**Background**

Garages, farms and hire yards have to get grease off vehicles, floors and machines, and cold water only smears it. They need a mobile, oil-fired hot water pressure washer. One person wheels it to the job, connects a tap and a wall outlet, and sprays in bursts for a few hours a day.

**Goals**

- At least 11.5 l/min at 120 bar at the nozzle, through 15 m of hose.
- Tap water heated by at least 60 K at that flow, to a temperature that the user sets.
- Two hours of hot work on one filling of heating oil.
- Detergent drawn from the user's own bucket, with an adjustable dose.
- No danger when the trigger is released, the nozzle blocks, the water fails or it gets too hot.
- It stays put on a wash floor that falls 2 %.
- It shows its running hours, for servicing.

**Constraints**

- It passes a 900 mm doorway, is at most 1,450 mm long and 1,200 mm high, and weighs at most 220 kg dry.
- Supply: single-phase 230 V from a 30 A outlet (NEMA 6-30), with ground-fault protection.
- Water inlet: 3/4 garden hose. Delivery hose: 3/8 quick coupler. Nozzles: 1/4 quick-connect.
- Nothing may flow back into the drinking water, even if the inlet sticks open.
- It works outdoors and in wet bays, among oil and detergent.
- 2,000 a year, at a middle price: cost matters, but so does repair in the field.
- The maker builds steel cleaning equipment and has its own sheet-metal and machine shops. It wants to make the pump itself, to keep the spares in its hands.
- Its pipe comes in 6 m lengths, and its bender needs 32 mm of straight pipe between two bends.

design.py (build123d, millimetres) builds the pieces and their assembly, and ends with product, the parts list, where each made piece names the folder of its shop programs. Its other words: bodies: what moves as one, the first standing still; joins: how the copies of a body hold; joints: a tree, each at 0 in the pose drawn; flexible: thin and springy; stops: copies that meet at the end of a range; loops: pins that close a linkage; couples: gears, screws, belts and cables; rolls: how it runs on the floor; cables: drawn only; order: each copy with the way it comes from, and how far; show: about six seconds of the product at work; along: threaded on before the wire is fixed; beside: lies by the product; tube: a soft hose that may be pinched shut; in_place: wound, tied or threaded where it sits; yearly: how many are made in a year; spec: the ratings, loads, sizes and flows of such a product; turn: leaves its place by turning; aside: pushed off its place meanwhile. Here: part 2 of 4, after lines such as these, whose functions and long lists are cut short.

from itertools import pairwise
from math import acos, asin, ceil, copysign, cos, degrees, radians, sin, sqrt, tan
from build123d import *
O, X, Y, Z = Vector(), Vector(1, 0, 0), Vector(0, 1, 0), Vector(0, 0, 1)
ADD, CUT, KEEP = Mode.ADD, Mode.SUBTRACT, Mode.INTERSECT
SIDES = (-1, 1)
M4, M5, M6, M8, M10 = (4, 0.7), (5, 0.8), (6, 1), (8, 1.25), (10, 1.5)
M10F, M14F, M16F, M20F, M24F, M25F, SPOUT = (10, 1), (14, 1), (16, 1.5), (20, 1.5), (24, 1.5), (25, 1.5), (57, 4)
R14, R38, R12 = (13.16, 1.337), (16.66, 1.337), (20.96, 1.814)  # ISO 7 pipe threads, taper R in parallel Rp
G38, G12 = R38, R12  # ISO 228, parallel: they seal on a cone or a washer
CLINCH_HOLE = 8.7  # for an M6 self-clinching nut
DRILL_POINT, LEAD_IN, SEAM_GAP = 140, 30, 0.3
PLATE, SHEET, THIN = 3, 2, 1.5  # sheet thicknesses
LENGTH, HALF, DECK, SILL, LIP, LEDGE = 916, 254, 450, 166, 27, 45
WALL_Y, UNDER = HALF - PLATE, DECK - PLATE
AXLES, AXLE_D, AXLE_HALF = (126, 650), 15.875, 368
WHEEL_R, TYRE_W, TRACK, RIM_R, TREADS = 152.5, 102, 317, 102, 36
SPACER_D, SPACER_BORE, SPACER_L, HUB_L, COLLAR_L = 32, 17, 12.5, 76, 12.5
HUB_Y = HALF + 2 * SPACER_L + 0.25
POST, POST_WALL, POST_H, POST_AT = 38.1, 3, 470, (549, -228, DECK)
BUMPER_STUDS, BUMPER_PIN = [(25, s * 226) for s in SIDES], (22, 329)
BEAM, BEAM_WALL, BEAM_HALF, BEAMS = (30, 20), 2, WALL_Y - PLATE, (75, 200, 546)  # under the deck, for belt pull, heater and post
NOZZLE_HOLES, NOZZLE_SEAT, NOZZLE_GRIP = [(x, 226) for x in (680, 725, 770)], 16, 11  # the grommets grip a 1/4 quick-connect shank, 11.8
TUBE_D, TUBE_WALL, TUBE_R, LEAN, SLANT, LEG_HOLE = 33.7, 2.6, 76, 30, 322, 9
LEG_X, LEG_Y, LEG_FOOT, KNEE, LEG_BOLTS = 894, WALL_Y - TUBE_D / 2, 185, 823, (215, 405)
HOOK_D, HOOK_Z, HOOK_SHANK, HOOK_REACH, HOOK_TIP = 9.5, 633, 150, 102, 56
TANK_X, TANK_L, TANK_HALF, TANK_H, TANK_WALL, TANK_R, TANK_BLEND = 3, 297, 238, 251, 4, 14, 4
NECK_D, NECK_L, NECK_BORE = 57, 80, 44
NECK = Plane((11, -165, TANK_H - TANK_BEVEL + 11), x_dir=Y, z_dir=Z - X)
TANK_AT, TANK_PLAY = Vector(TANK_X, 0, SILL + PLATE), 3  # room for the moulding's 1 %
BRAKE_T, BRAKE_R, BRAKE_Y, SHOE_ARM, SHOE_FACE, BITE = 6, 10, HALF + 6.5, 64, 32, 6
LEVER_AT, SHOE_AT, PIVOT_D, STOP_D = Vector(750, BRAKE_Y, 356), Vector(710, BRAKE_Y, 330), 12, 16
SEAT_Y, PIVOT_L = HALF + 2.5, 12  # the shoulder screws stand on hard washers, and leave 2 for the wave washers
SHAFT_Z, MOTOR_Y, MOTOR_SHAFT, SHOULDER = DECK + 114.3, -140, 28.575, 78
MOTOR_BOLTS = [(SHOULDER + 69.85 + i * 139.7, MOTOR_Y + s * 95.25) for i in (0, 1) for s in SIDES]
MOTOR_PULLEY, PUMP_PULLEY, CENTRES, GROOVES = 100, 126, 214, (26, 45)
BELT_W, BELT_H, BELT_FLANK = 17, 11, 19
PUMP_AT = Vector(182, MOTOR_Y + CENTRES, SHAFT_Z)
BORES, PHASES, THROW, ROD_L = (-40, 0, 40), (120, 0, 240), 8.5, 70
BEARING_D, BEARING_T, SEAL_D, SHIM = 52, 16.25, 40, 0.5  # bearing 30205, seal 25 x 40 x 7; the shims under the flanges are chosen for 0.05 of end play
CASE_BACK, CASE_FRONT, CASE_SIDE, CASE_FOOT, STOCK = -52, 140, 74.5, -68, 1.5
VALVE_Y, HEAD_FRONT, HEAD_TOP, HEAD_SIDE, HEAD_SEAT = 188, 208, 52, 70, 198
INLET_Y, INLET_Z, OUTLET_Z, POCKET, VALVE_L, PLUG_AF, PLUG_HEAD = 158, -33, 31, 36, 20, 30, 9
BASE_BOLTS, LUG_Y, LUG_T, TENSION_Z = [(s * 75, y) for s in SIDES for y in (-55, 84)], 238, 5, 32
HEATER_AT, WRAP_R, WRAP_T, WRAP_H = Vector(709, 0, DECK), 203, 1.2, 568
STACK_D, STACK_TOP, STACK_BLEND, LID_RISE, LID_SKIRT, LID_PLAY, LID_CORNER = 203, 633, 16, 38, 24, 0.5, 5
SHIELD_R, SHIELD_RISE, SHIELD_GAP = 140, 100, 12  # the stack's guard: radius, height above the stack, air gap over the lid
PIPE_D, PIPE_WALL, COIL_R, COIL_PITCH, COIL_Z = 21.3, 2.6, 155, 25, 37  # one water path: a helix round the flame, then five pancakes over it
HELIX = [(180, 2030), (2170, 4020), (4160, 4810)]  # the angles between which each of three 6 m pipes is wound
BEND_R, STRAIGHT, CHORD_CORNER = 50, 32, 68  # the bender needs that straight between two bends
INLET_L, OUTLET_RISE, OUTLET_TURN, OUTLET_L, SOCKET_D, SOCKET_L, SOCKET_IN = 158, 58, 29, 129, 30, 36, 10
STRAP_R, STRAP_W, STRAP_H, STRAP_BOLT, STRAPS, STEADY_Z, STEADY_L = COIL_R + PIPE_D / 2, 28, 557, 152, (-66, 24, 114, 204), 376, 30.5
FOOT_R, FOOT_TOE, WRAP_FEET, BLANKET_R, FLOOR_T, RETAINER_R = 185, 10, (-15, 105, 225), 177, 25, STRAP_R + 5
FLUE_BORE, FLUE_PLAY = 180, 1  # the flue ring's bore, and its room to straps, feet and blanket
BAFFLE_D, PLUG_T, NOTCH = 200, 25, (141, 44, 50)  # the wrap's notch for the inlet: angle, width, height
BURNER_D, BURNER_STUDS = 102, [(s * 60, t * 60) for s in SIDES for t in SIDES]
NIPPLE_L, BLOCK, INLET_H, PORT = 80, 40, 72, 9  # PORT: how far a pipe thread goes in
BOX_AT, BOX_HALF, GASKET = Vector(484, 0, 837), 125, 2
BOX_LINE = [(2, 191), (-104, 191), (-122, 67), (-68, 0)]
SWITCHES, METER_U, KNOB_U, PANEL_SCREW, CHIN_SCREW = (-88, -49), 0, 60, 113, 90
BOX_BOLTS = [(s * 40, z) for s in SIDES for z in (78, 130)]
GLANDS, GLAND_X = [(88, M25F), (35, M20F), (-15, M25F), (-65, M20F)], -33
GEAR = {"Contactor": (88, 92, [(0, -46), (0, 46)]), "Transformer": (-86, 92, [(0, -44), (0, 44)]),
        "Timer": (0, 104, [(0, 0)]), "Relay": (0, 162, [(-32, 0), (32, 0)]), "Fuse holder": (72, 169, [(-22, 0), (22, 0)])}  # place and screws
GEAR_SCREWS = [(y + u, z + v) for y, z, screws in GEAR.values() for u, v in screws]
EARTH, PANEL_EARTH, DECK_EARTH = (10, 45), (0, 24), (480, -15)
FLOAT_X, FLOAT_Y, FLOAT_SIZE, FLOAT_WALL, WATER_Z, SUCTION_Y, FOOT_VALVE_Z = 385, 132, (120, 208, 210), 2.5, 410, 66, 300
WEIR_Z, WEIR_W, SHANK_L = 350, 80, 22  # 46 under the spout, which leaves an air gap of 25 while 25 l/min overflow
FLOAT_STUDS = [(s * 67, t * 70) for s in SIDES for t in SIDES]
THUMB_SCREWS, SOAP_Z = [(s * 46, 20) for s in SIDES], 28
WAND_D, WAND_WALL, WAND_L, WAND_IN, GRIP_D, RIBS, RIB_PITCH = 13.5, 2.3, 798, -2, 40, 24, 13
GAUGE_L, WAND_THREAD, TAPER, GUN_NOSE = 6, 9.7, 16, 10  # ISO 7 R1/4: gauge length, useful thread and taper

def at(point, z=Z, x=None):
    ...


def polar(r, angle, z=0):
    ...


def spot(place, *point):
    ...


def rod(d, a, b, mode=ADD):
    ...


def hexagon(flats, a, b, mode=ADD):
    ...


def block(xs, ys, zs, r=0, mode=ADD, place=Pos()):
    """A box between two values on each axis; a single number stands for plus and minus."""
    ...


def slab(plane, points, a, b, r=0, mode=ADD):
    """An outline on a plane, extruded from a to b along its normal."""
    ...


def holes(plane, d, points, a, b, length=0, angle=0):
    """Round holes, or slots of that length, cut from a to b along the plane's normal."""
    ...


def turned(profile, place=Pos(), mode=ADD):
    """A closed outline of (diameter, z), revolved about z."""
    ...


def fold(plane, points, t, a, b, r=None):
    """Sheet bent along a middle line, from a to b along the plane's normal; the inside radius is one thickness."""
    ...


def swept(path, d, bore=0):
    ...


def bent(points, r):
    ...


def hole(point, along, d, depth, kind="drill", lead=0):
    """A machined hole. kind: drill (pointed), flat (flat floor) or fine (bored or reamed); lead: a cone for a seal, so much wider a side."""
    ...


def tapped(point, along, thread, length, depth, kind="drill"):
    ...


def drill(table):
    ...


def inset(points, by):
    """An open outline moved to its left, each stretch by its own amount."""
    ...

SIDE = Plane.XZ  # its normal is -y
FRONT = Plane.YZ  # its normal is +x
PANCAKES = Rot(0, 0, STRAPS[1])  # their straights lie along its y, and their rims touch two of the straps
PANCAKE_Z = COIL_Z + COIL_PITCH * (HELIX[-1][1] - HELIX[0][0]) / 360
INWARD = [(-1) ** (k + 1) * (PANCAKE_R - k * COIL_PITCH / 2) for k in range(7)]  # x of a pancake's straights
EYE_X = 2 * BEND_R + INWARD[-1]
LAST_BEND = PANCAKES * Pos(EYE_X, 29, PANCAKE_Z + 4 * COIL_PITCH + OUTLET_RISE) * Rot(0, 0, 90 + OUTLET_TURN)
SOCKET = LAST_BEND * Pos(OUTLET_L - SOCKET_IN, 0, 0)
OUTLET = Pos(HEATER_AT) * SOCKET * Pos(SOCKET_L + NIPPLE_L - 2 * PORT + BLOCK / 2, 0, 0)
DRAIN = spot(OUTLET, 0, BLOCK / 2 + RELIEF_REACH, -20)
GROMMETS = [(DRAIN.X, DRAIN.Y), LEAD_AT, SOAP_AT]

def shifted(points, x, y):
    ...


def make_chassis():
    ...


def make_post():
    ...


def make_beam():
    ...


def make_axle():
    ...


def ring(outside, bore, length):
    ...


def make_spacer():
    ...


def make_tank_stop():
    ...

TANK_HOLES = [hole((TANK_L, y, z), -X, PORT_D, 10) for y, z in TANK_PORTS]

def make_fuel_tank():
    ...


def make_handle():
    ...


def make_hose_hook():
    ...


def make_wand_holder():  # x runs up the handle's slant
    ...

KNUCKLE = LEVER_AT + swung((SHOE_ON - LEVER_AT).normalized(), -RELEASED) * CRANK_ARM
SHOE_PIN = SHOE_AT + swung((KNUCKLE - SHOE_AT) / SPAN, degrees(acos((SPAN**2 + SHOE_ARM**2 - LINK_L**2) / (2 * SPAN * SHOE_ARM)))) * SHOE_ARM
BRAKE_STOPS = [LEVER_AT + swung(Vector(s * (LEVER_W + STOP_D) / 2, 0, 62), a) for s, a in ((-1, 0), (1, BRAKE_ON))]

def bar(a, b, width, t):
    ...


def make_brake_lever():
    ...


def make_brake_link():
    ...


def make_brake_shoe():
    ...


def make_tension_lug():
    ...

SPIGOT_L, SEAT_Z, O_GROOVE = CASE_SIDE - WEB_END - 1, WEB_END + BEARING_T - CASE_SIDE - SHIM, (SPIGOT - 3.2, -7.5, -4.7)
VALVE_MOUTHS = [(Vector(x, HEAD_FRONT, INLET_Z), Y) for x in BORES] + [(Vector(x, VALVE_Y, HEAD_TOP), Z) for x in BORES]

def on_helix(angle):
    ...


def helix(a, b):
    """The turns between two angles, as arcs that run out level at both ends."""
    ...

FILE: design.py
def chord(k):
    """Between two helices the pipe cuts across the chamber, so that a torch gets all round the butt weld in its middle"""
    a, b = HELIX[k][1], HELIX[k + 1][0]
    p, q = on_helix(a) + polar(CHORD_CORNER, a + 90), on_helix(b) - polar(CHORD_CORNER, b + 90)
    return bent([on_helix(a), p, (p + q) / 2], BEND_R), bent([(p + q) / 2, q, on_helix(b)], BEND_R)

def layer(k):
    """The straights of a pancake as (x, z), in the order of flow: even ones wind in, odd ones out."""
    return [((-1) ** (k // 2) * x, PANCAKE_Z + k * COIL_PITCH) for x in INWARD[::(-1) ** k]]


def eye(k, rise=COIL_PITCH / 2):
    """The straight in the open eye above a pancake, where the next pipe is welded on."""
    return [((-1) ** (k // 2) * EYE_X, PANCAKE_Z + k * COIL_PITCH + rise)]


def spiral(rows):
    """Straights along y, joined by half turns, from y = 0 to y = 0."""
    ys = [0, *[copysign(STRAIGHT / 2, x) for x, _ in rows[:-1]], 0]
    with BuildLine() as line:
        for (x, z), (a, b) in zip(rows, pairwise(ys)):
            Line((x, a, z), (x, b, z))
        for ((x, z), (u, w)), y in zip(pairwise(rows), ys[1:]):
            TangentArc((x, y, z), (u, y, w), tangent=(0, y, 0))
    return line.wire().moved(PANCAKES)


def coil_runs(k):
    """One of the coil's five pipes, in the order of flow: wires, and the angles of a helix."""
    start, top, first = on_helix(HELIX[0][0]), HELIX[-1][1], layer(0)[2:]  # the first pancake lies inside the helix's last turn
    turn = radians(top - STRAPS[1])
    corner = on_helix(top) + polar((COIL_R * cos(turn) - first[0][0]) / sin(turn), top + 90)
    (x, z), = outlet = eye(4, OUTLET_RISE)
    return [[bent([start + INLET_L * Y, start], 0), HELIX[0], chord(0)[0]],
            [chord(0)[1], HELIX[1], chord(1)[0]],
            [chord(1)[1], HELIX[2], bent([on_helix(top), corner, spot(PANCAKES, first[0][0], 0, PANCAKE_Z)], BEND_R), spiral(first + eye(0))],
            [spiral(eye(0) + layer(1) + layer(2) + eye(2))],
            [spiral(eye(2) + layer(3) + layer(4) + outlet), bent([spot(PANCAKES, x, 0, z), LAST_BEND.position, spot(LAST_BEND, OUTLET_L, 0, 0)], BEND_R)]][k]


def coil_pipe(k):
    with BuildPart() as pipe:
        swept(Wire([e for run in coil_runs(k) for e in (helix(*run) if isinstance(run, tuple) else run).edges()]), PIPE_D, PIPE_D - 2 * PIPE_WALL)
    return pipe.part


def make_lower_coil():
    return coil_pipe(0)


def make_middle_coil():
    return coil_pipe(1)


def make_upper_coil():
    return coil_pipe(2)


def make_lower_pancake():
    return coil_pipe(3)


def make_upper_pancake():
    return coil_pipe(4)


def make_coil_strap():
    x = STRAP_R + PLATE / 2
    with BuildPart() as strap:
        fold(SIDE, [(STRAP_BOLT - 12, PLATE / 2), (x, PLATE / 2), (x, STRAP_H)], PLATE, -STRAP_W / 2, STRAP_W / 2)
        holes(Plane.XY, CLINCH_HOLE, [(STRAP_BOLT, 0)], 0, PLATE)
        holes(FRONT, 5.5, [(0, STEADY_Z)], STRAP_R, STRAP_R + PLATE)
    return strap.part


def make_baffle():  # shuts the pancakes' eye and carries the flame plug, so that the gas goes between the turns
    with BuildPart() as baffle:
        rod(BAFFLE_D, O, PLATE * Z)
    return baffle.part


def make_flue_ring():  # lies on the top pancake and shuts the way round its rim, so that the gas crosses the pancakes to their eye
    with BuildPart() as flue:
        add(ring(2 * (BLANKET_R - FLUE_PLAY), FLUE_BORE, THIN))
        for r, angles in ((STRAP_R, STRAPS), (FOOT_R - FOOT_TOE, WRAP_FEET)):  # notches for the straps, and for the wrap's feet to pass
            for a in angles:
                block((r - FLUE_PLAY, BLANKET_R), STRAP_W / 2 + FLUE_PLAY, (0, THIN), mode=CUT, place=Rot(0, 0, a))
    return flue.part


def make_retainer():  # carries the top insulation
    return ring(2 * RETAINER_R, 2 * STRAP_R - 30, THIN)


def wall_hole(place, d):
    """A hole square to the wrap, where a place's x axis meets it."""
    p, way = place.position, place.x_axis.direction
    p += way * (sqrt(WRAP_R**2 - p.cross(way).Z ** 2) - p.dot(way))
    return hole(p, Vector(-p.X, -p.Y).normalized(), d, 30, "flat")


WRAP_HOLES = [wall_hole(SOCKET, 26), wall_hole(Rot(0, 0, STRAPS[0]) * Pos(0, 0, STEADY_Z), 8.3)]


def rolled(outside, t, height):
    with BuildSketch(Plane.XZ) as face:
        with Locations((outside - t / 2, height / 2)):
            Rectangle(t, height)
    revolve(face.sketch, Axis.Z, 360 - degrees(SEAM_GAP / outside))  # a butt seam at the back


def make_wrap():
    with BuildPart() as wrap:
        rolled(WRAP_R, WRAP_T, WRAP_H)
        drill(WRAP_HOLES)
        block((COIL_R, WRAP_R), NOTCH[1] / 2, (0, NOTCH[2]), mode=CUT, place=Rot(0, 0, NOTCH[0]))  # drops over the coil's inlet
    return wrap.part


def make_wrap_foot():
    x = sqrt((WRAP_R - WRAP_T) ** 2 - 13**2) - 1
    with BuildPart() as foot:
        fold(SIDE, [(FOOT_R - FOOT_TOE, 1), (x, 1), (x, 22)], SHEET, -13, 13)
        holes(Plane.XY, CLINCH_HOLE, [(FOOT_R, 0)], 0, SHEET)
    return foot.part


def make_box_bracket():  # from the control box's origin
    half = 62
    tip = HEATER_AT.X - BOX_AT.X - sqrt(WRAP_R**2 - (half - 1) ** 2)
    with BuildPart() as bracket:
        fold(Plane.XY, [(tip, -half), (1, -half), (1, half), (tip, half)], SHEET, 62, 146)
        holes(FRONT, CLINCH_HOLE, BOX_BOLTS + [GEAR["Timer"][:2]], 0, SHEET)
    return bracket.part


LID_R, STACK_R = WRAP_R + LID_PLAY, STACK_D / 2 - WRAP_T
LID_SLOPE = Vector(LID_R - STACK_R, LID_RISE).get_angle(X)
EAVE = STACK_TOP - WRAP_H - LID_CORNER * tan(radians(45 - LID_SLOPE / 2)) + sqrt(LID_CORNER**2 - (LID_CORNER - LID_PLAY) ** 2)
LID_LINE = [(STACK_R, 0), (STACK_R, EAVE - LID_RISE), (LID_R, EAVE), (LID_R, EAVE + LID_SKIRT)]


def ceiling(r):
    return STACK_TOP - EAVE + (LID_R - r) * tan(radians(LID_SLOPE)) - 0.5


def make_lid():
    with BuildPart() as lid:
        with BuildSketch(Plane.XZ):
            with BuildLine():
                FilletPolyline(*inset(LID_LINE, [-WRAP_T / 2] * 3), radius=(STACK_BLEND - WRAP_T / 2, LID_CORNER + WRAP_T / 2))
            trace(line_width=WRAP_T)
        revolve(axis=Axis.Z)
    return lid.part


SHIELD_Z = ceiling(SHIELD_R - THIN) + 0.5 + WRAP_T / cos(radians(LID_SLOPE))  # where its legs meet the lid's outside


def make_stack_guard():
    with BuildPart() as guard:
        rolled(SHIELD_R, THIN, STACK_TOP + SHIELD_RISE - SHIELD_Z)
        for a in range(0, 360, 60):  # air comes in between six legs
            block((SHIELD_R / 2, SHIELD_R + 1), 60, (0, SHIELD_GAP), mode=CUT, place=Rot(0, 0, a))
    return guard.part


BLOCK_Z, BULB_Z, LIMIT_Z = (-50, 18), -22, -40
BLOCK_HOLES = [tapped((-BLOCK / 2, 0, 0), X, R12, 11, 14, "flat"), hole((-BLOCK / 2, 0, 0), X, 10, BLOCK / 2),
               *[tapped((0, s * BLOCK / 2, 0), -s * Y, R38, 11, 13.5, "flat") for s in SIDES], hole((0, BLOCK / 2, 0), -Y, 10, BLOCK - 5),
               hole((0, 0, BLOCK_Z[0]), Z, 6.2, 36), tapped((BLOCK / 2, 0, BULB_Z), -X, M6, 18, 20), tapped((BLOCK / 2, 0, LIMIT_Z), -X, M4, 7, 9)]


def make_outlet_manifold():
    with BuildPart() as manifold:
        block(BLOCK / 2, BLOCK / 2, BLOCK_Z)
        drill(BLOCK_HOLES)
    return manifold.part


# ---------------------------------------------------------------- Control box


def facet(k):
    """The panel's outer face between two corners: x to the user's right, y up, z out."""
    a, b = (Vector(x, 0, z) for x, z in BOX_LINE[k:k + 2])
    return Plane((a + b) / 2, x_dir=-Y, z_dir=-Y.cross(a - b))


FACE, CHIN, SEAT = facet(1), facet(2), THIN + GASKET
PANEL_SCREWS = [(FACE, (s * PANEL_SCREW, 0)) for s in SIDES] + [(CHIN, (s * CHIN_SCREW, -18)) for s in SIDES]


BOX_OUTLINE = [(0, BOX_LINE[0][1] - SEAT), *inset([*BOX_LINE, (0, 0)], [SEAT] * 3 + [0])[1:]]


def make_control_box():  # back and floor; a side is welded to each end
    t, top = THIN, BOX_OUTLINE[0][1] - THIN / 2
    knee, toe = inset([*BOX_LINE[2:], (0, 0)], [SEAT + t / 2, t / 2])[:2]
    lip = tuple(Vector(toe) + (Vector(knee) - Vector(toe)).normalized() * 36)[:2]
    with BuildPart() as box:
        fold(SIDE, [(-18, top), (-t / 2, top), (-t / 2, t / 2), toe, lip], t, t - BOX_HALF, BOX_HALF - t)
        holes(CHIN, CLINCH_HOLE, [point for _, point in PANEL_SCREWS[2:]], -SEAT - t - 0.1, 0)
        for d, points in ((6.6, BOX_BOLTS), (3.2, GEAR_SCREWS), (6, [EARTH])):
            holes(FRONT, d, points, -t, 0)
        for gland_y, (d, _) in GLANDS:
            holes(Plane.XY, d + 0.3, [(GLAND_X, gland_y)], 0, t)
    return box.part


def make_box_side():
    with BuildPart() as side:
        with BuildSketch() as face:
            Polygon(*BOX_OUTLINE, align=None)
            fillet(face.vertices().group_by(Axis.X)[-1], 2 * THIN)
        extrude(amount=THIN)
    return side.part


def make_box_flange():  # takes a panel screw and the gasket
    with BuildPart() as flange:
        block((-12, BOX_HALF - THIN - PANEL_SCREW), 56, (0, THIN))
        holes(Plane.XY, CLINCH_HOLE, [(0, 0)], 0, THIN)
    return flange.part


def make_control_panel():
    with BuildPart() as panel:
        fold(SIDE, inset(BOX_LINE, [THIN / 2] * 3), THIN, -BOX_HALF - 2, BOX_HALF + 2)
        with BuildSketch(FACE):
            with Locations(*[(u, 0) for u in SWITCHES]):
                Rectangle(22.2, 30.2)  # for rocker switches 32 x 25
            with Locations((METER_U, 0)):
                Rectangle(37, 24)
        extrude(amount=-THIN, mode=CUT)
        holes(FACE, 10, [(KNOB_U, 0)], -THIN, 0)
        holes(CHIN, 6, [PANEL_EARTH], -THIN, 0)
        holes(FACE, 4.3, [(KNOB_U + s * 14, 0) for s in SIDES], -THIN, 0)
        for plane, point in PANEL_SCREWS:
            holes(plane, 7, [point], -THIN, 0)
    return panel.part


# ---------------------------------------------------------------- Water supply and wand


def float_tank_body(wall=0):
    w, d, h = FLOAT_SIZE
    with BuildPart() as body:
        with BuildSketch():
            RectangleRounded(w - 2 * wall, d - 2 * wall, 12 - wall)
        extrude(amount=-(h - wall), taper=2)
        fillet(body.faces().sort_by(Axis.Z)[0].edges(), 7 - wall)
    return body.part

def float_tank_outside():
    with BuildPart() as body:
        add(float_tank_body())
        with BuildSketch():
            RectangleRounded(FLOAT_SIZE[0] + 32, FLOAT_SIZE[1] + 12, 10)
        extrude(amount=-3, taper=2)
    return body.part


def make_float_tank():  # hangs under the deck
    d = FLOAT_SIZE[1]
    with BuildPart() as tank:
        add(float_tank_outside())
        add(float_tank_body(FLOAT_WALL), mode=CUT)
        slab(SIDE, [(-WEIR_W / 2 - 4, 0), (-WEIR_W / 2, WEIR_Z - UNDER), (WEIR_W / 2, WEIR_Z - UNDER), (WEIR_W / 2 + 4, 0)], -d, 20 - d / 2, mode=CUT)  # overflow
        holes(Plane.XY, 6.6, FLOAT_STUDS, -3, 0)
    return tank.part

def make_detergent_bracket():  # covers the hatch
    t, y = SHEET, HALF - FLOAT_Y - 3
    with BuildPart() as bracket:
        fold(FRONT, [(-102, t / 2), (y, t / 2), (y, 52)], t, -60, 60)
        for s in SIDES:
            fold(Plane.XY, [(0, y), (s * 65, y), (s * 65, y - 24)], t, 10, 52)
        holes(Plane.XY, 7, THUMB_SCREWS, 0, t)
        holes(Plane.XY, 34, [(0, SUCTION_Y - FLOAT_Y)], 0, t)
        holes(SIDE, 14.3, [(0, SOAP_Z)], -y - t, t - y)
    return bracket.part


WAND_TIP = R14[0] - GAUGE_L / TAPER
WAND_END = [(WAND_TIP - 1.8, 0), (WAND_TIP + 1 / TAPER, 1), (WAND_D, (WAND_D - WAND_TIP) * TAPER)]  # chamfer and cone


def make_wand():  # z runs from the gun to the nozzle
    bore, length = WAND_D - 2 * WAND_WALL, WAND_L + WAND_IN
    with BuildPart() as wand:
        turned([(bore, 0), *WAND_END, *[(d, length - z) for d, z in WAND_END[::-1]], (bore, length)])
    return wand.part


def make_wand_grip():
    length = (RIBS - 1) * RIB_PITCH + 4
    with BuildPart() as grip:
        teeth = [p for k in range(RIBS) for p in ((19, 0.2 + k * RIB_PITCH), (GRIP_D, 0.8 + k * RIB_PITCH), (GRIP_D, 3.2 + k * RIB_PITCH), (19, 3.8 + k * RIB_PITCH))]
        turned([(0, 0.2), *teeth, (0, length - 0.2)])
        slab(Plane.XY, [(-17, -1), (0, -1.6), (17, -1), (17, 1), (0, 1.6), (-17, 1)], 2, length - 2)
        block(1.4, 17, (2, length - 2))
        rod(WAND_D, O, length * Z, CUT)
    return grip.part


# ---------------------------------------------------------------- Bought parts, by their outsides


def lathed(*profile):
    with BuildPart() as part:
        turned(profile)
    return part.part


def fitting(rods=(), hexes=(), blocks=(), bores=()):
    """A bought part of rounds, hexagons and blocks, less its bores; each round is (size, from, to)."""
    with BuildPart() as part:
        for sizes in blocks:
            block(*sizes)
        for sizes in hexes:
            hexagon(*sizes)
        for sizes in rods:
            rod(*sizes)
        for sizes in bores:
            rod(*sizes, CUT)
    return part.part


FLATS = {5: 8, 6: 10, 8: 13, 10: 16}
FLANGES = {6: 14.2, 8: 18, 10: 21.8}


def hex_bolt(d, length):
    return fitting([(d, O, -length * Z)], [(FLATS[d], O, 0.65 * d * Z)])


def flange_bolt(d, length):
    return fitting([(d, O, -length * Z), (FLANGES[d], O, 0.25 * d * Z)], [(FLATS[d], O, (5.1 + 0.75 * (d - 4)) * Z)])


def nut(d, flange=True):
    return fitting([(FLANGES[d], O, 0.25 * d * Z)] if flange else [], [(FLATS[d], O, (d if flange else 0.85 * d) * Z)], bores=[(d, O, d * Z)])


def lock_nut(d):
    return fitting([(0.94 * FLATS[d], O, 1.15 * d * Z)], [(FLATS[d], O, 0.85 * d * Z)], bores=[(d, O, 2 * d * Z)])


def spindle(low, flat, high):
    """A 6 mm spindle with a flat for its knob."""
    with BuildPart() as part:
        rod(6, low * Z, high * Z)
        block((1.6, 3), 3, (flat, high), mode=CUT)
    return part.part


def socket_screw(d, length, head, high):
    with BuildPart() as screw:
        rod(d, O, -length * Z)
        if head:
            rod(head, O, high * Z)
        hexagon(0.8 * d if head else d / 2, high * Z, (high - d / 2) * Z, CUT)
    return screw.part


def pan_screw(d, length):
    with BuildPart() as screw:
        turned([(0, -length), (d, -length), (d, 0), (1.95 * d, 0), (1.95 * d, 0.35 * d), (1.2 * d, 0.75 * d), (0, 0.75 * d)])
        block(0.5 * d, 0.5, (0.3 * d, d), mode=CUT)
        block(0.5, 0.5 * d, (0.3 * d, d), mode=CUT)
    return screw.part


def rivet(d, grip):
    return lathed((0, 0.6 * d), (d, 0.45 * d), (1.75 * d, 0), (d, 0), (d, -grip), (1.75 * d, -grip), (d, -grip - 0.45 * d), (0, -grip - 0.6 * d))


def dowel(d, length, lead):
    """With a 15 degree lead at z = 0, and a rounded end."""
    with BuildPart() as pin:
        turned([(0, 0), (d - 2 * lead * tan(radians(15)), 0), (d, lead), (d, length), (0, length)])
        fillet(pin.edges().sort_by(Axis.Z)[-1], 0.08 * d)
    return pin.part


def o_ring(bore, cord):
    with BuildPart() as part:
        Torus((bore + cord) / 2, cord / 2)
    return part.part


def u_seal(bore, outside, high, flare=0.3):
    """Drawn with its lips free, flared into shaft and seat."""
    mid = (bore + outside) / 2
    return lathed((bore, 0), (outside, 0), (outside + flare, high / 2), (outside + flare, high), (mid + 1.5, high), (mid, high / 2), (mid - 1.5, high), (bore - flare, high), (bore - flare, high / 2))


def grommet(bore, seat):
    rim, lip = seat + 5, seat + 0.4 * (seat - bore)
    return lathed((bore, 2), (rim, 2), (rim, 0), (seat, 0), (seat, -PLATE), (lip, -PLATE), (seat, -PLATE - 2), (bore, -PLATE - 2))


def gland(d, cable):
    return fitting([(d, O, -10 * Z), (d + 1, O, 30 * Z)], [(d + 5, O, 7 * Z), (d + 5, 13 * Z, 24 * Z)], bores=[(cable, -10 * Z, 30 * Z)])


def thin_nut(d):
    return fitting(hexes=[(d + 6, O, 5 * Z)], bores=[(d, O, 5 * Z)])


def key(width, high, length):
    with BuildPart() as part:
        bar((width / 2 - length / 2, 0), (length / 2 - width / 2, 0), width, high)
    return part.part


def fluted(d, a, b, count, deep=1.2):
    """Finger grooves along z round a knob of that diameter."""
    with BuildSketch(Plane.XY.offset(a)) as face:
        with PolarLocations(d / 2, count):
            Rectangle(2 * deep, 1.3 * d / count)
    extrude(face.sketch, b - a, mode=CUT)


def make_rim():
    lip, mid = [(190, 22), (196, 36), (204, 38), (216, 45), (224, 45), (224, 41), (2 * RIM_R, 37)], TRACK - HUB_Y
    front, back = [(40, 28), (120, 26), (132, 22), (160, 14), (180, 14), *lip], [(40, -24), (118, -22), (130, -18), (159, -10), (186, -10), *lip]
    return lathed((16, 0), (16, HUB_L), (34, HUB_L), (34, HUB_L - 3), (40, HUB_L - 3), *[(d, mid + z) for d, z in front], *[(d, mid - z) for d, z in back[::-1]], (40, 0))


def make_tyre():
    carcass, w = 2 * WHEEL_R - 8, TYRE_W / 2
    half = [(2 * RIM_R, 37), (224, 41), (226, 46), (238, w - 1), (256, w), (276, w - 1), (290, w - 4), (carcass, w - 9)]
    with BuildPart() as tyre:
        turned([*half, *[(d, -z) for d, z in half[::-1]]])
        with BuildPart(mode=Mode.PRIVATE) as lug:
            slab(FRONT, [(-9.5, -4), (0, -7.5), (9.5, -4), (9.5, 4), (0, 7.5), (-9.5, 4)], -8, 0)
        rows = [(k, (k - 2.5) * 15.5) for k in range(6)]  # staggered turf blocks, lower at the shoulders
        with Locations(*[Rot(0, 0, (i + k / 2) * 360 / TREADS) * Pos(WHEEL_R - (abs(z) > 30), 0, z) for i in range(TREADS) for k, z in rows]):
            add(lug.part)
    return tyre.part


def make_fuel_cap():
    with BuildPart() as cap:
        turned([(SPOUT[0], -16), (72, -16), (70, 2), (62, 4), (58, 7), (52, 7), (52, 5.5), (0, 5.5), (0, 0), (SPOUT[0], 0)])
        fluted(72, -16, 6, 8, 3.5)
    return cap.part


MOTOR_TOP, MOTOR_BOX_X, MOTOR_GLAND = 170, 281, Vector(456, -18, 146)


def make_motor():  # x as in the cart, about its own shaft
    low, lid = DECK - SHAFT_Z, MOTOR_TOP + 12
    with BuildPart() as motor:
        turned([(30.2, 90), (64, 90), (72, 98), (212, 98), (228, 106), (228, 122), (222, 122), (222, 414), (230, 414), (230, 430), (244, 430),
                (244, 466), (236, 482), (216, 490), (0, 490), (0, 140), (30.2, 140)], at(O, X))
        with BuildSketch(FRONT.offset(416)):  # air slots before the fan cowl
            with PolarLocations(115, 40):
                Rectangle(7, 11)
        extrude(amount=14, mode=CUT)
        with BuildSketch(FRONT.offset(486)):  # the cowl's grille
            with PolarLocations(68, 20):
                Rectangle(56, 8)
        extrude(amount=4, mode=CUT)
        block((400, 500), 130, (low - 20, low + 2), mode=CUT)
        foot = [(112, low), (112, low + 4), (80, low + 4), (70, low + 12), (62, -88)]
        slab(FRONT, foot + [(-y, z) for y, z in foot[::-1]], 133, 303)
        for s in SIDES:
            block((190, 246), (s * 84, s * 112), (low, low + 5), mode=CUT)
        holes(Plane.XY, 10.3, [(x + dx, y - MOTOR_Y) for x, y in MOTOR_BOLTS for dx in (0, 25.4 if x < 200 else -25.4)], low, low + 4)
        for length, width, z in ((264, 186, 108), (280, 202, MOTOR_TOP)):  # capacitor box
            with BuildSketch(Plane.XY.offset(z)) as face:
                with Locations((MOTOR_BOX_X, 0)):
                    Rectangle(length, width)
                chamfer(face.vertices(), 4 + (MOTOR_TOP - z) / 8)
        loft()
        block((MOTOR_BOX_X - 144, MOTOR_BOX_X + 144), 105, (MOTOR_TOP, lid), 3)
        with BuildPart():  # vaulted lid with a scoop at each end
            with BuildSketch(FRONT.offset(MOTOR_BOX_X)):
                with BuildLine():
                    ThreePointArc((-98, lid - 1), (0, lid + 14), (98, lid - 1))
                    Line((-98, lid - 1), (98, lid - 1))
                make_face()
            extrude(amount=137, both=True)
            slab(SIDE, shifted([(-140, -2), (140, -2), (66, 15), (-66, 15)], MOTOR_BOX_X, lid), -100, 100, mode=KEEP)
        for s in SIDES:
            rod(13, (MOTOR_BOX_X, s * 97, 122), (MOTOR_BOX_X, s * 100, MOTOR_TOP + 2))
            for dx in (-137, 0, 137):
                rod(9, (MOTOR_BOX_X + dx, s * 99, lid - 2), (MOTOR_BOX_X + dx, s * 99, lid + 4))
        hexagon(36, MOTOR_GLAND - 42 * X, MOTOR_GLAND - 10 * X)
        rod(30, MOTOR_GLAND - 10 * X, MOTOR_GLAND)
        rod(26, (432, -70, 84), (432, -84, 101))  # lifting boss
    return motor.part


def make_motor_shaft():
    with BuildPart() as shaft:
        turned([(0, 8), (MOTOR_SHAFT, 8), (MOTOR_SHAFT, SHOULDER), (30, SHOULDER), (30, 139.8), (0, 139.8)])
        holes(SIDE, 6.35, [(0, 45)], -MOTOR_SHAFT, 3.5 - MOTOR_SHAFT / 2, 50, 90)
    return shaft.part


def v_section(d, z, deep):
    narrow = BELT_W / 2 - deep * tan(radians(BELT_FLANK))
    return [(d, z - BELT_W / 2), (d - 2 * deep, z - narrow), (d - 2 * deep, z + narrow), (d, z + BELT_W / 2)]


def pulley(d, bore, key_width):
    with BuildPart() as part:
        turned([(bore, 14), (d, 14), *[p for z in GROOVES for p in v_section(d, z, BELT_H + 4)], (d, 57), (54, 57), (54, SHOULDER), (bore, SHOULDER)])
        block(key_width / 2, (0, bore / 2 + 3.2), (14, SHOULDER), mode=CUT)
        rod(8, (0, 0, 68), (30, 0, 68), CUT)
    return part.part


def make_belt():
    r, big = MOTOR_PULLEY / 2, PUMP_PULLEY / 2
    n = polar(1, 90 + degrees(asin((big - r) / CENTRES)))
    a, b = n * r, n * big + CENTRES * X
    with BuildPart() as belt:
        with BuildLine() as line:
            Line(a, b)
            ThreePointArc(b, (CENTRES + big, 0), (b.X, -b.Y))
            Line((b.X, -b.Y), (a.X, -a.Y))
            ThreePointArc((a.X, -a.Y), (-r, 0), a)
        with BuildSketch(Plane(a, x_dir=n, z_dir=b - a)):
            Polygon(*[(d / 2, z) for d, z in v_section(0, 0, BELT_H)], align=None)
        sweep(path=line.wire())
    return belt.part


def make_valve_cage():  # its spring is inside
    with BuildPart() as cage:
        turned([(11, 0), (18.3, 0), (18.3, 3.3), (22.3, 3.3), (22.3, 7), (18, 7), (18, VALVE_L), (4.2, VALVE_L), (4.2, 15), (15.4, 15), (15.4, 7), (11, 7)])
        block(10, 4, (7, 14), mode=CUT)
        block(4, 10, (7, 14), mode=CUT)
    return cage.part


def make_filler_plug():
    with BuildPart() as plug:
        turned([(0, -10), (16, -10), (16, 0), (22, 0), (22, 18), (31, 20), (31, 40), (28, 42), (0, 42)])
        fluted(31, 18, 37, 8)
    return plug.part


BYPASS_X, RISER = 22, Vector(16, 0, 91)  # the unloader's bypass, and its middle from the pump's outlet


def make_unloader():
    bypass = BYPASS_X * X
    with BuildPart() as unloader:
        add(fitting([(25, -34 * Z, 22 * Z), (G38[0], O, 40 * Z), (24, -36 * X, 46 * X), (17, -62 * X, 80 * X), (21, -54 * X, -44 * X), (25, bypass - 22 * Y, bypass + 22 * Y)],
                    [(25, 22 * Z, 30 * Z), (23, 48 * X, 60 * X)], [((-92, -60), 14, (-44, 16), 3)],
                    [(9, -34 * Z, 40 * Z), (9, bypass - 22 * Y, bypass + 22 * Y), (R38[0], -34 * Z, -22 * Z),
                     *[(R38[0], bypass + s * 11 * Y, bypass + s * 22 * Y) for s in SIDES]]))
        with BuildPart(mode=Mode.PRIVATE) as knob:
            turned([(0, 76), (48, 76), (48, 82), (42, 84), (38, 162), (33, 166), (0, 166)])
            fluted(40, 90, 166, 10, 2.2)
        add(knob.part.moved(at(O, X)))
    return unloader.part


def crimped(body, place):
    """A fitting with the fluted ferrule of a 3/8 hose."""
    with BuildPart() as ferrule:
        turned([(9, 0), (23, 0), (23, 40), (18, 40), (18, 12), (9, 12)])
        fluted(23, 10, 40, 8, 0.6)
    return body + place * ferrule.part


SWIVEL_NUT, SWIVEL_BORE = (22, -PORT * Z, 9 * Z), (G38[0], -PORT * Z, O)


def make_hose_elbow():
    up = 22 * Z
    return crimped(fitting([(16, O, 12 * Z)], [SWIVEL_NUT, (22, up + 10 * X, up + 40 * X)], [(12, 12, (10, 34), 4)], [SWIVEL_BORE, (9, O, 24 * Z), (9, up, up + 40 * X)]), at(up + 40 * X, X))


def make_hose_end():
    return crimped(fitting([(16, O, 27 * Z)], [SWIVEL_NUT, (19, 13 * Z, 21 * Z)], bores=[SWIVEL_BORE, (9, O, 27 * Z)]), Pos(0, 0, 27))


def make_hose_tail():
    return crimped(fitting([(R38[0], -PORT * Z, 27 * Z)], [(24, O, 14 * Z), (24, 18 * Z, 25 * Z)], bores=[(9, -PORT * Z, 27 * Z)]), Pos(0, 0, 27))


def make_burner():  # z = 0 is the deck's underside
    fan = Vector(-50, 0, -125)
    with BuildPart() as burner:
        add(fitting([(200, O, -5 * Z), (BURNER_D, -40 * Z, 26 * Z), (190, fan - 45 * Y, fan + 45 * Y), (125, fan, fan + 185 * Y), (150, fan, fan - 80 * Y),
                     (13.7, (-85, -130, -137), (-85, -150, -137)), (50, (-85, -165, -140), (-85, -165, -205)), (24, (-30, -112, -95), (-30, -112, -62)),
                     *[(6.5, p, p + 50 * X) for p in BURNER_PORTS]],
                    blocks=[(62, 45, (-200, -35), 8), ((55, 120), 42, (-175, -65), 8), ((-92, -12), (-138, -75), (-165, -88), 8), ((-110, -60), (-183, -147), (-150, -124), 4)],
                    bores=[(BURNER_D - 10, -30 * Z, 26 * Z), *[(4, p, p + 30 * X) for p in BURNER_PORTS]]))
        turned([(0, -31), (16, -31), (16, 14), (8, 20), (0, 20)])  # fuel nozzle
        with BuildSketch(Plane(fan - 80 * Y, z_dir=Y)):  # air band
            with PolarLocations(64, 10):
                Circle(7)
        extrude(amount=25, mode=CUT)
        holes(Plane.XY, 7, BURNER_STUDS, -5, 0)
    return burner.part


BURNER_PORTS = [Vector(-132, -165, -137), Vector(-114, -115, -100)]


def tab(size, x, y):
    """Where a terminal stands, z outward: on top, or on a tall unit's end, which leaves its receptacle room behind the panel."""
    return at((x, y, size[2] - 10), y * Y, Z) if abs(y) == size[1] / 2 else Pos(x, y, size[2])


def electric(size, screws, tabs):
    """A unit on a foot 4 thick, with 6.3 mm tabs."""
    w, h, high = size
    with BuildPart() as unit:
        block(w / 2, h / 2, (0, high))
        block(max(x for x, _ in screws) + 7, max(y for _, y in screws) + 7, (0, 4))
        for x, y in tabs:
            block(3.15, 0.4, (0, 8), place=tab(size, x, y))
        holes(Plane.XY, 4.6, screws, 0, 4)
        holes(Plane.XY, 10, screws, 4, high)
    return unit.part


UNITS = {"Contactor": ((45, 76, 58), {"L1": (-18, -38), "L2": (-7, -38), "T1": (-18, 38), "T2": (-7, 38), "A1": (16, 38), "A2": (16, -38)}),
         "Transformer": ((60, 66, 52), {"P1": (-14, -33), "P2": (14, -33), "S1": (-14, 33), "S2": (14, 33)}),
         "Timer": ((50, 50, 22), {"1": (16, 18), "2": (0, 18), "6": (-16, 18), "NO": (-16, -18)}),
         "Relay": ((48, 30, 36), {"0": (-16, 9), "1": (16, 9), "2": (-18, -9), "4": (-6, -9), "6": (6, -9), "8": (18, -9)}),
         "Fuse holder": ((28, 26, 24), {"1": (-7, 12), "2": (-7, -12), "3": (7, 12), "4": (7, -12)})}
FUSES = [at((s * 7, -10, 22.5), Y) for s in SIDES]  # in the burner's two cores
ROCKER_TABS = [(0, -5.5), (0, 5.5), (10, -5.5), (10, 5.5)]


def unit(name):
    return electric(UNITS[name][0], GEAR[name][2], UNITS[name][1].values())


def make_fuse_holder():
    with BuildPart() as holder:
        add(unit("Fuse holder"))
        for fuse in FUSES:
            rod(5.2, fuse.position, fuse.position + 20 * Y, CUT)
            block((fuse.position.X - 2.6, fuse.position.X + 2.6), 10, (fuse.position.Z, 24), mode=CUT)
    return holder.part


def snap_in(rim, cut, deep, tabs):
    """A body with a rim and two snap wedges, for a panel cut-out, with tabs behind."""
    end = cut[0] / 2 - 0.2
    block(rim[0] / 2, rim[1] / 2, (0, rim[2]), 0.8)
    block(end + 0.05, cut[1] / 2 - 0.15, (-deep, 0))
    for s in SIDES:
        slab(SIDE, [(s * end, -0.8), (s * (end + 0.75), -3.4), (s * end, -11)], -5, 5)
    for x, y in tabs:
        block((x - 0.4, x + 0.4), (y - 3.15, y + 3.15), (-deep - 9, -deep))


def make_switch():
    with BuildPart() as switch:
        snap_in((32, 25, 2.2), (30.2, 22.2), 17, ROCKER_TABS)
        block(13.95, 10.25, (-5.7, 3), mode=CUT)
        rod(1.3, (0, -10.7, 1.1), (0, 10.7, 1.1), CUT)
    return switch.part


def make_rocker():
    with BuildPart() as rocker:
        slab(SIDE, [(0, 2.5), (12.6, 6.1), (13.6, 1), (-13.4, -2.7), (-13.4, 2.5)], -10.1, 10.1)
        rod(1.2, (0, -10.65, 1.1), (0, 10.65, 1.1))
    return rocker.part


def make_hour_meter():
    with BuildPart() as meter:
        snap_in((46, 28, 4), (37, 24), 26, [(-8, 0), (8, 0)])
        block(13, 5, (3, 4), mode=CUT)
    return meter.part


def make_dial():
    with BuildPart() as dial:
        turned([(6, 5.5), (42, 5.5), (41, 20), (38, 22), (0, 22), (0, 18), (6, 18)])
        block((1.6, 4), 3, (7, 18))
        with BuildSketch(Plane.XY.offset(22)):  # ticks
            with PolarLocations(16, 10, -45, 300):
                Rectangle(5, 1.2)
        extrude(amount=-0.6, mode=CUT)
    return dial.part


def make_bezel():
    with BuildPart() as bezel:
        turned([(10, 0), (56, 0), (53, 5), (44, 5), (44, 1.5), (10, 1.5)])
        holes(Plane.XY, 4.3, [(s * 14, 0) for s in SIDES], 0, 2)
        block(0.6, (22, 28), (4, 5), mode=CUT)  # index mark
    return bezel.part


def make_panel_gasket():
    with BuildPart() as gasket:
        line = inset(BOX_LINE, [THIN + 1.5] * 3)
        fold(SIDE, [(0, line[0][1]), *line[1:]], 3, -BOX_HALF, BOX_HALF, r=0.2)  # squeezed to GASKET
        block((-130, -20), PANEL_SCREW - 9, (32, 200), mode=CUT)
        for plane, point in PANEL_SCREWS:
            holes(plane, 12, [point], -SEAT - 2, 0)
    return gasket.part


def insulation(profile, table=(), notches=()):
    with BuildPart() as part:
        turned(profile)
        drill(table)
        for span, angle in notches:
            block(span, 15, (0, FLOOR_T), mode=CUT, place=Rot(0, 0, angle))
    return part.part


def knob(d, bore, length):
    with BuildPart() as part:
        turned([(bore, 0), (d, 0), (d - 2, length), (0, length), (0, length - 6), (bore, length - 6)])
        block((1.6, 4), 3, (2, length - 6))
        fluted(d - 1, 3, length, 10)
    return part.part


TRIGGER_PIN, GUN_INLET, GUN_UP = Vector(46, -36, 0), Vector(163, -143, 0), polar(1, 118)


def make_gun():
    inlet, up = GUN_INLET, GUN_UP
    with BuildPart() as gun:
        for outline, half, r in (([(0, -13), (13, -33), (30, -46), (104, -52), (124, -36), (143, -6), (116, 10), (70, 17), (10, 17), (0, 11)], GRIP_D / 2, 7),
                                 ([(84, -36), (143, -146), (172, -138), (188, -110), (168, -105), (118, -22)], 17, 7),
                                 ([(22, -32), (84, -158), (156, -148), (150, -132), (91, -145), (36, -38)], 11, 3)):
            with BuildPart() as shell:
                slab(Plane.XY, outline, -half, half, r + 1)
                fillet(shell.edges().group_by(Axis.Z)[0] + shell.edges().group_by(Axis.Z)[-1], r)
        hexagon(22, inlet + 10 * up, inlet - 14 * up)
        hexagon(19, -GUN_NOSE * X, 4 * X)
        slab(Plane.XY, [(36, -24), (104, -24), (140, -126), (128, -134), (88, -134), (39, -47)], -6.5, 6.5, mode=CUT)  # room for the trigger
        for sizes in ((R14[0], -GUN_NOSE * X, 2 * X), (8, O, 96 * X), (R38[0], inlet - 14 * up, inlet - 3 * up), (6, inlet - 14 * up, inlet + 30 * up), (4.2, TRIGGER_PIN - 10 * Z, TRIGGER_PIN + 10 * Z)):
            rod(*sizes, CUT)
    return gun.part


def make_trigger():
    with BuildPart() as trigger:
        slab(Plane.XY, [(42, -30), (54, -32), (58, -50), (90, -56), (98, -78), (105, -124), (95, -134), (85, -86), (58, -69), (44, -47)], -6, 6, 3)
        rod(4, TRIGGER_PIN - 9.8 * Z, TRIGGER_PIN + 9.8 * Z)
    return trigger.part


def make_side_handle():
    way = polar(1, -62)
    with BuildPart() as handle:
        add(fitting([(30, -21 * X, 21 * X), *[(GRIP_D, x * X, (x + 5) * X) for x in (-21, -8, 5, 16)], (24, O, 30 * way), (35, 24 * way, 135 * way), (GRIP_D, 135 * way, 146 * way)],
                    bores=[(WAND_D, -22 * X, 22 * X)]))
        for along in (32, 126):  # two sunk screws hold its halves together
            rod(9, along * way + 13 * Z, along * way + GRIP_D * Z, CUT)
            add(Pos(along * way + 13 * Z) * pan_screw(4, 8))
    return handle.part


def make_nozzle():
    with BuildPart() as nozzle:
        turned([(5, -16), (11.8, -16), (11.8, 0), (26, 0), (38, 17), (34, 22), (16, 22), (16, 14), (1.4, 14), (1.4, 10), (5, 6)])
        fluted(35, 3, 22, 8, 3)
    return nozzle.part

def make_gfci():
    with BuildPart() as gfci:
        slab(SIDE, [(0, 0), (230, 0), (230, 36), (186, 52), (172, 40), (112, 40), (100, 52), (44, 52), (0, 34)], -31, 31, 4)
        for x in (122, 146):  # test and reset
            block((x, x + 16), 12, (38, 46), 2)
    return gfci.part


# ---------------------------------------------------------------- Places

PUMP, HEATER, BOX, TANK = Pos(PUMP_AT), Pos(HEATER_AT), Pos(BOX_AT), Pos(TANK_AT)
WHEELS = [at((x, s * HUB_Y, WHEEL_R), s * Y, X) for x in AXLES for s in SIDES]

THROWS = [PUMP_AT + Vector(x, THROW * cos(radians(a)), THROW * sin(radians(a))) for x, a in zip(BORES, PHASES)]
WRISTS = [Vector(p.X, p.Y + sqrt(ROD_L**2 - (p.Z - SHAFT_Z) ** 2), SHAFT_Z) for p in THROWS]
RODS, STEMS = [at(p, X, w - p) for p, w in zip(THROWS, WRISTS)], [at(w, Y, X) for w in WRISTS]
HOUSINGS = [PUMP * at(s * (CASE_SIDE + SHIM) * X, s * X, Y) for s in SIDES]
MOUTHS = [PUMP * at(p, way, X) for p, way in VALVE_MOUTHS]
BACK = PUMP * at(CASE_BACK * Y, -Y, X)
MOTOR_AXIS, PUMP_AXIS = at((0, MOTOR_Y, SHAFT_Z), X, Y), at((0, PUMP_AT.Y, SHAFT_Z), X, Y)
TEE_AT, DELIVERY = (PUMP_AT + Vector(HEAD_SIDE, y, z) for y, z in ((INLET_Y, INLET_Z), (VALVE_Y, OUTLET_Z)))
UNLOADER_AT, COIL_IN = DELIVERY + RISER, HEATER_AT + on_helix(HELIX[0][0]) + (0, INLET_L + 8, INLET_H)
ELBOW = Pos(UNLOADER_AT + 40 * Z) * Rot(0, 0, -14)
BURNER_AT, FLOAT_AT, SOAP_VALVE = Vector(HEATER_AT.X, 0, UNDER), Vector(FLOAT_X, WALL_Y, WATER_Z), Vector(FLOAT_X, HALF - 4, DECK + SOAP_Z)
SOAP_PORT, SOAP_KNEE = Vector(14, 0, SOAP_VALVE.Z - TEE_AT.Z), SOAP_VALVE + (-50, -38, 0)
SOAP_WAY = (SOAP_KNEE - TEE_AT - SOAP_PORT).normalized()
NIPPLE, LIMIT = OUTLET * Pos(0, -BLOCK / 2 - 16, 0), OUTLET * at((BLOCK / 2, 0, LIMIT_Z), X)
ASLANT = (-Y - Z).normalized()
TANK_TAPS = [TANK_AT + h["at"] for h in TANK_HOLES]
PANEL = BOX * FACE.location
ROCKERS, DIAL = [PANEL * Pos(u, 0) * Rot(0, 0, 90) for u in SWITCHES], PANEL * Pos(KNOB_U, 0)
EARTHS = [BOX * at((0, *EARTH), -X), BOX * CHIN.location * at((*PANEL_EARTH, 0), -Z), Pos(*DECK_EARTH, UNDER)]
UNIT_AT = {name: BOX * at((-THIN, y, z), -X, -Y) for name, (y, z, _) in GEAR.items()}
FLOOR_GEAR = {"GFCI": Pos(1165, -325) * Rot(0, 0, 45), "Plug": Pos(1560, 62, 26) * Rot(0, 0, 45), "Strainer": at((-215, 350, 12), polar(1, 120))}
HOSE_TAILS = [at(p, polar(1, a), Z.cross(polar(1, a))) for p, a in (((376, -578, 12), -65), ((688, -936, 12), 67))]

# Hoses: outside, bore, bend radius and middle line
HOSES = {
    "Pressure hose": (18, 9, 90, [spot(ELBOW, 52, 0, 22), spot(ELBOW, 255, 0, 22), COIL_IN + 96 * Z, COIL_IN + 39 * Z]),
    "Bypass hose": (20, 12.7, 75, [UNLOADER_AT + (BYPASS_X, -48, 0), UNLOADER_AT + (BYPASS_X, -222, 0), TEE_AT + (38, -192, 0), TEE_AT + (38, -18, 0)]),
    "Suction hose": (20, 12.7, 40, [TEE_AT + 64 * X, (FLOAT_X, TEE_AT.Y, TEE_AT.Z), (FLOAT_X, SUCTION_Y, TEE_AT.Z), (FLOAT_X, SUCTION_Y, FOOT_VALVE_Z + 2)]),
    "Drain hose": (17, 9.7, 0, [DRAIN + 6 * Z, (DRAIN.X, DRAIN.Y, 220)]),
    "Detergent hose": (12, 6.3, 60, [SOAP_VALVE + (-14, -38, 0), SOAP_KNEE, TEE_AT + SOAP_PORT + 14 * SOAP_WAY]),
    **{name: (12, 6.3, 40, [tap + 30 * X, tap + 90 * X, BURNER_AT + port - 50 * X, BURNER_AT + port + 18 * X])
       for name, tap, port in zip(("Fuel hose", "Return hose"), TANK_TAPS, BURNER_PORTS)}}
CLIPPED = {"Large clip": [("Bypass hose", 0), ("Bypass hose", -1), ("Suction hose", 0), ("Suction hose", -1)], "Drain clip": [("Drain hose", 0)],
           "Small clip": [(name, end) for name in ("Detergent hose", "Fuel hose", "Return hose") for end in (0, -1)]}


def hose(name):
    d, bore, r, points = HOSES[name]
    with BuildPart() as part:
        swept(bent(points, r), d, bore)
    return part.part


def clips(name):
    d = HOSES[CLIPPED[name][0][0]][0]
    with BuildPart() as clip:  # a band 0.7 thick with a pinched ear
        add(fitting([(d + 1.4, 2 * Z, 9 * Z)], blocks=[((0, d / 2 + 3.5), 2.5, (2, 9))], bores=[(d, O, 10 * Z)]))
        block((0, d / 2 + 2.8), 1.8, (2, 9), mode=CUT)
    ends = [(Vector(HOSES[h][3][end]), Vector(HOSES[h][3][1 if end == 0 else -2])) for h, end in CLIPPED[name]]
    return [at(a, b - a) * clip.part for a, b in ends]


def spread(part, places):
    return [place * part for place in places]


def on_deck(points, z=DECK, way=Z):
    return [at((x, y, z), way) for x, y in points]


BASE_HOLES = shifted(BASE_BOLTS, PUMP_AT.X, PUMP_AT.Y)
DECK_STUDS = shifted(BURNER_STUDS, HEATER_AT.X, 0) + shifted(FLOAT_STUDS, FLOAT_X, FLOAT_Y)
THUMB_HOLES = shifted(THUMB_SCREWS, FLOAT_X, FLOAT_Y)
LINK_PINS, RIVET_GRIP = (KNUCKLE, SHOE_PIN), 2 * BRAKE_T + 0.5
FILLER = TANK * NECK.location * Pos(0, 0, NECK_L)
STEADY = HEATER * Rot(0, 0, STRAPS[0]) * at((STRAP_R + PLATE + 4, 0, STEADY_Z), X)  # a sleeve on the coil's strap steadies the wrap
BAFFLE_Z, FLUE_Z = PANCAKE_Z - PIPE_D / 2 - PLATE, PANCAKE_Z + 4 * COIL_PITCH + PIPE_D / 2
PLUG_PINS, PLUG_Z = [polar(BAFFLE_D / 3, a) for a in WRAP_FEET], BAFFLE_Z - PLUG_T
CUPS, GLAND_MOUTHS = [h * at(SEAT_Z * Z, -Z) for h in HOUSINGS], [PUMP * at((x, CASE_FRONT, 0), Y, X) for x in BORES]
QUILT = ceiling(RETAINER_R) - STRAP_H - THIN  # the top insulation's thickness
LINING_R = WRAP_R - WRAP_T


def make_blanket():  # reaches from the floor insulation to the top insulation, and is slit for the coil's inlet
    with BuildPart() as blanket:
        turned([(2 * BLANKET_R, FLOOR_T), (2 * LINING_R, FLOOR_T), *[(2 * r, ceiling(r) - QUILT) for r in (LINING_R, BLANKET_R)]])
        block((-COIL_R - PIPE_D / 2, PIPE_D / 2 - COIL_R), (0, INLET_L), (0, COIL_Z + PIPE_D / 2), mode=CUT)
        rod(PIPE_D, SOCKET.position, spot(SOCKET, 100, 0, 0), CUT)
        drill([WRAP_HOLES[1] | {"d": 9}])
    return blanket.part


if __name__ == "__main__":
    clinch, stud = lathed((6, -0.9), (CLINCH_HOLE, -0.9), (CLINCH_HOLE, 0), (11, 0), (11, 4), (6, 4)), lathed((0, 0), (6, 0), (6, 16), (0, 16))
    cone = 0.247  # slope of the bearings' raceway
    assembly = Compound(children=[
        Pos() * make_chassis(),  # Chassis-1
        Pos(POST_AT) * make_post(),  # Post-1
        *spread(make_beam(), [at((x, -BEAM_HALF, UNDER - BEAM[1] / 2), Y, X) for x in BEAMS]),  # Beam
        *spread(make_axle(), [at((x, 0, WHEEL_R), Y) for x in AXLES]),  # Axle
        Pos(TANK_AT + (TANK_L + TANK_PLAY) * X) * make_tank_stop(),  # Tank stop-1
        Pos(PUMP_AT.X, LUG_Y, DECK) * make_tension_lug(),  # Tension lug-1
        *spread(stud, on_deck(DECK_STUDS, DECK, -Z) + on_deck(BUMPER_STUDS, SILL + PLATE, -Z)),  # Stud
        *spread(clinch, on_deck(THUMB_HOLES, UNDER, -Z)),  # Deck nut
        *spread(fitting([(6, O, 8 * Z)]), [at((BUMPER_PIN[0], s * HALF, BUMPER_PIN[1]), -s * Y) for s in SIDES]),  # Bumper pin
        *spread(grommet(19, 25), on_deck(GROMMETS)),  # Grommet
        *spread(grommet(NOZZLE_GRIP, NOZZLE_SEAT), on_deck(NOZZLE_HOLES)),  # Nozzle grommet
        *spread(make_spacer(), [w * Pos(0, 0, -0.25 - k * SPACER_L) for w in WHEELS for k in (2, 1)]),  # Spacer
        *spread(make_rim(), WHEELS),  # Rim
        *spread(make_tyre(), [w * Pos(0, 0, TRACK - HUB_Y) for w in WHEELS]),  # Tyre
        *spread(fitting([(28, O, COLLAR_L * Z)], bores=[(16, O, COLLAR_L * Z), (6, (0, 0, 6), (15, 0, 6))]), [w * Pos(0, 0, HUB_L + 0.25) for w in WHEELS]),  # Collar
        *spread(socket_screw(6, 6, 0, 0), [w * at((AXLE_D / 2 + 6, 0, HUB_L + 6.25), X) for w in WHEELS]),  # Collar screw
        at(LEVER_AT, Y, X) * make_brake_lever(),  # Brake lever-1
        at(SHOE_AT, Y, SHOE_PIN - SHOE_AT) * make_brake_shoe(),  # Brake shoe-1
        at(KNUCKLE + (BRAKE_T + 0.25) * Y, Y, SHOE_PIN - KNUCKLE) * make_brake_link(),  # Brake link-1
        *spread(rivet(6, RIVET_GRIP), [at(p - 0.1 * Y, -Y) for p in LINK_PINS]),  # Brake rivet
        *spread(ring(30, 10.5, SEAT_Y - HALF), [at((p.X, HALF, p.Z), Y) for p in (LEVER_AT, SHOE_AT, *BRAKE_STOPS)]),  # Seat washer
        *spread(ring(30, 12.5, BRAKE_Y - SEAT_Y), [at(p, -Y) for p in (LEVER_AT, SHOE_AT)]),  # Pivot washer
        *spread(ring(24, 13, SEAT_Y + PIVOT_L - BRAKE_Y - BRAKE_T), [at(p + BRAKE_T * Y, Y) for p in (LEVER_AT, SHOE_AT)]),  # Wave washer
        *spread(fitting([(18, O, 9 * Z), (PIVOT_D, O, -PIVOT_L * Z), (10, O, -28 * Z)]), [at((p.X, SEAT_Y + PIVOT_L, p.Z), Y) for p in (LEVER_AT, SHOE_AT)]),  # Pivot screw
        *spread(socket_screw(10, 16, STOP_D, 10), [at((p.X, SEAT_Y, p.Z), Y) for p in BRAKE_STOPS]),  # Brake stop
        *spread(nut(10), [at((p.X, WALL_Y, p.Z), -Y) for p in (LEVER_AT, SHOE_AT, *BRAKE_STOPS)]),  # Brake nut
        Pos() * make_handle(),  # Handle-1
        *spread(make_hose_hook(), [Pos(LEG_X, s * LEG_Y, HOOK_Z) * Rot(0, 0, 90 - 90 * s) for s in SIDES]),  # Hose hook
        Pos(LEG_X, WALL_Y, KNEE) * Rot(0, -LEAN, 0) * Pos(70, 0, 0) * make_wand_holder(),  # Wand holder-1
        *spread(lathed((0, -50), (8, -50), (8, 0), (20, 0), (19, 1.5), (12, 3.6), (0, 4.5)) + Pos(0, 0, -1.45) * Box(8.2, 8.2, 2.9),
                [at((LEG_X, s * HALF, z), s * Y, X) for s in SIDES for z in LEG_BOLTS]),  # Handle bolt
        *spread(lock_nut(8), [at((LEG_X, s * (WALL_Y - TUBE_D), z), -s * Y) for s in SIDES for z in LEG_BOLTS]),  # Handle nut
        TANK * make_fuel_tank(),  # Fuel tank-1
        FILLER * lathed((NECK_BORE, 0), (NECK_D - 3, 0), (NECK_D - 3, 2), (SPOUT[0], 2), (SPOUT[0], 18), (NECK_BORE, 18)),  # Filler spout-1
        FILLER * Pos(0, 0, 18) * make_fuel_cap(),  # Fuel cap-1
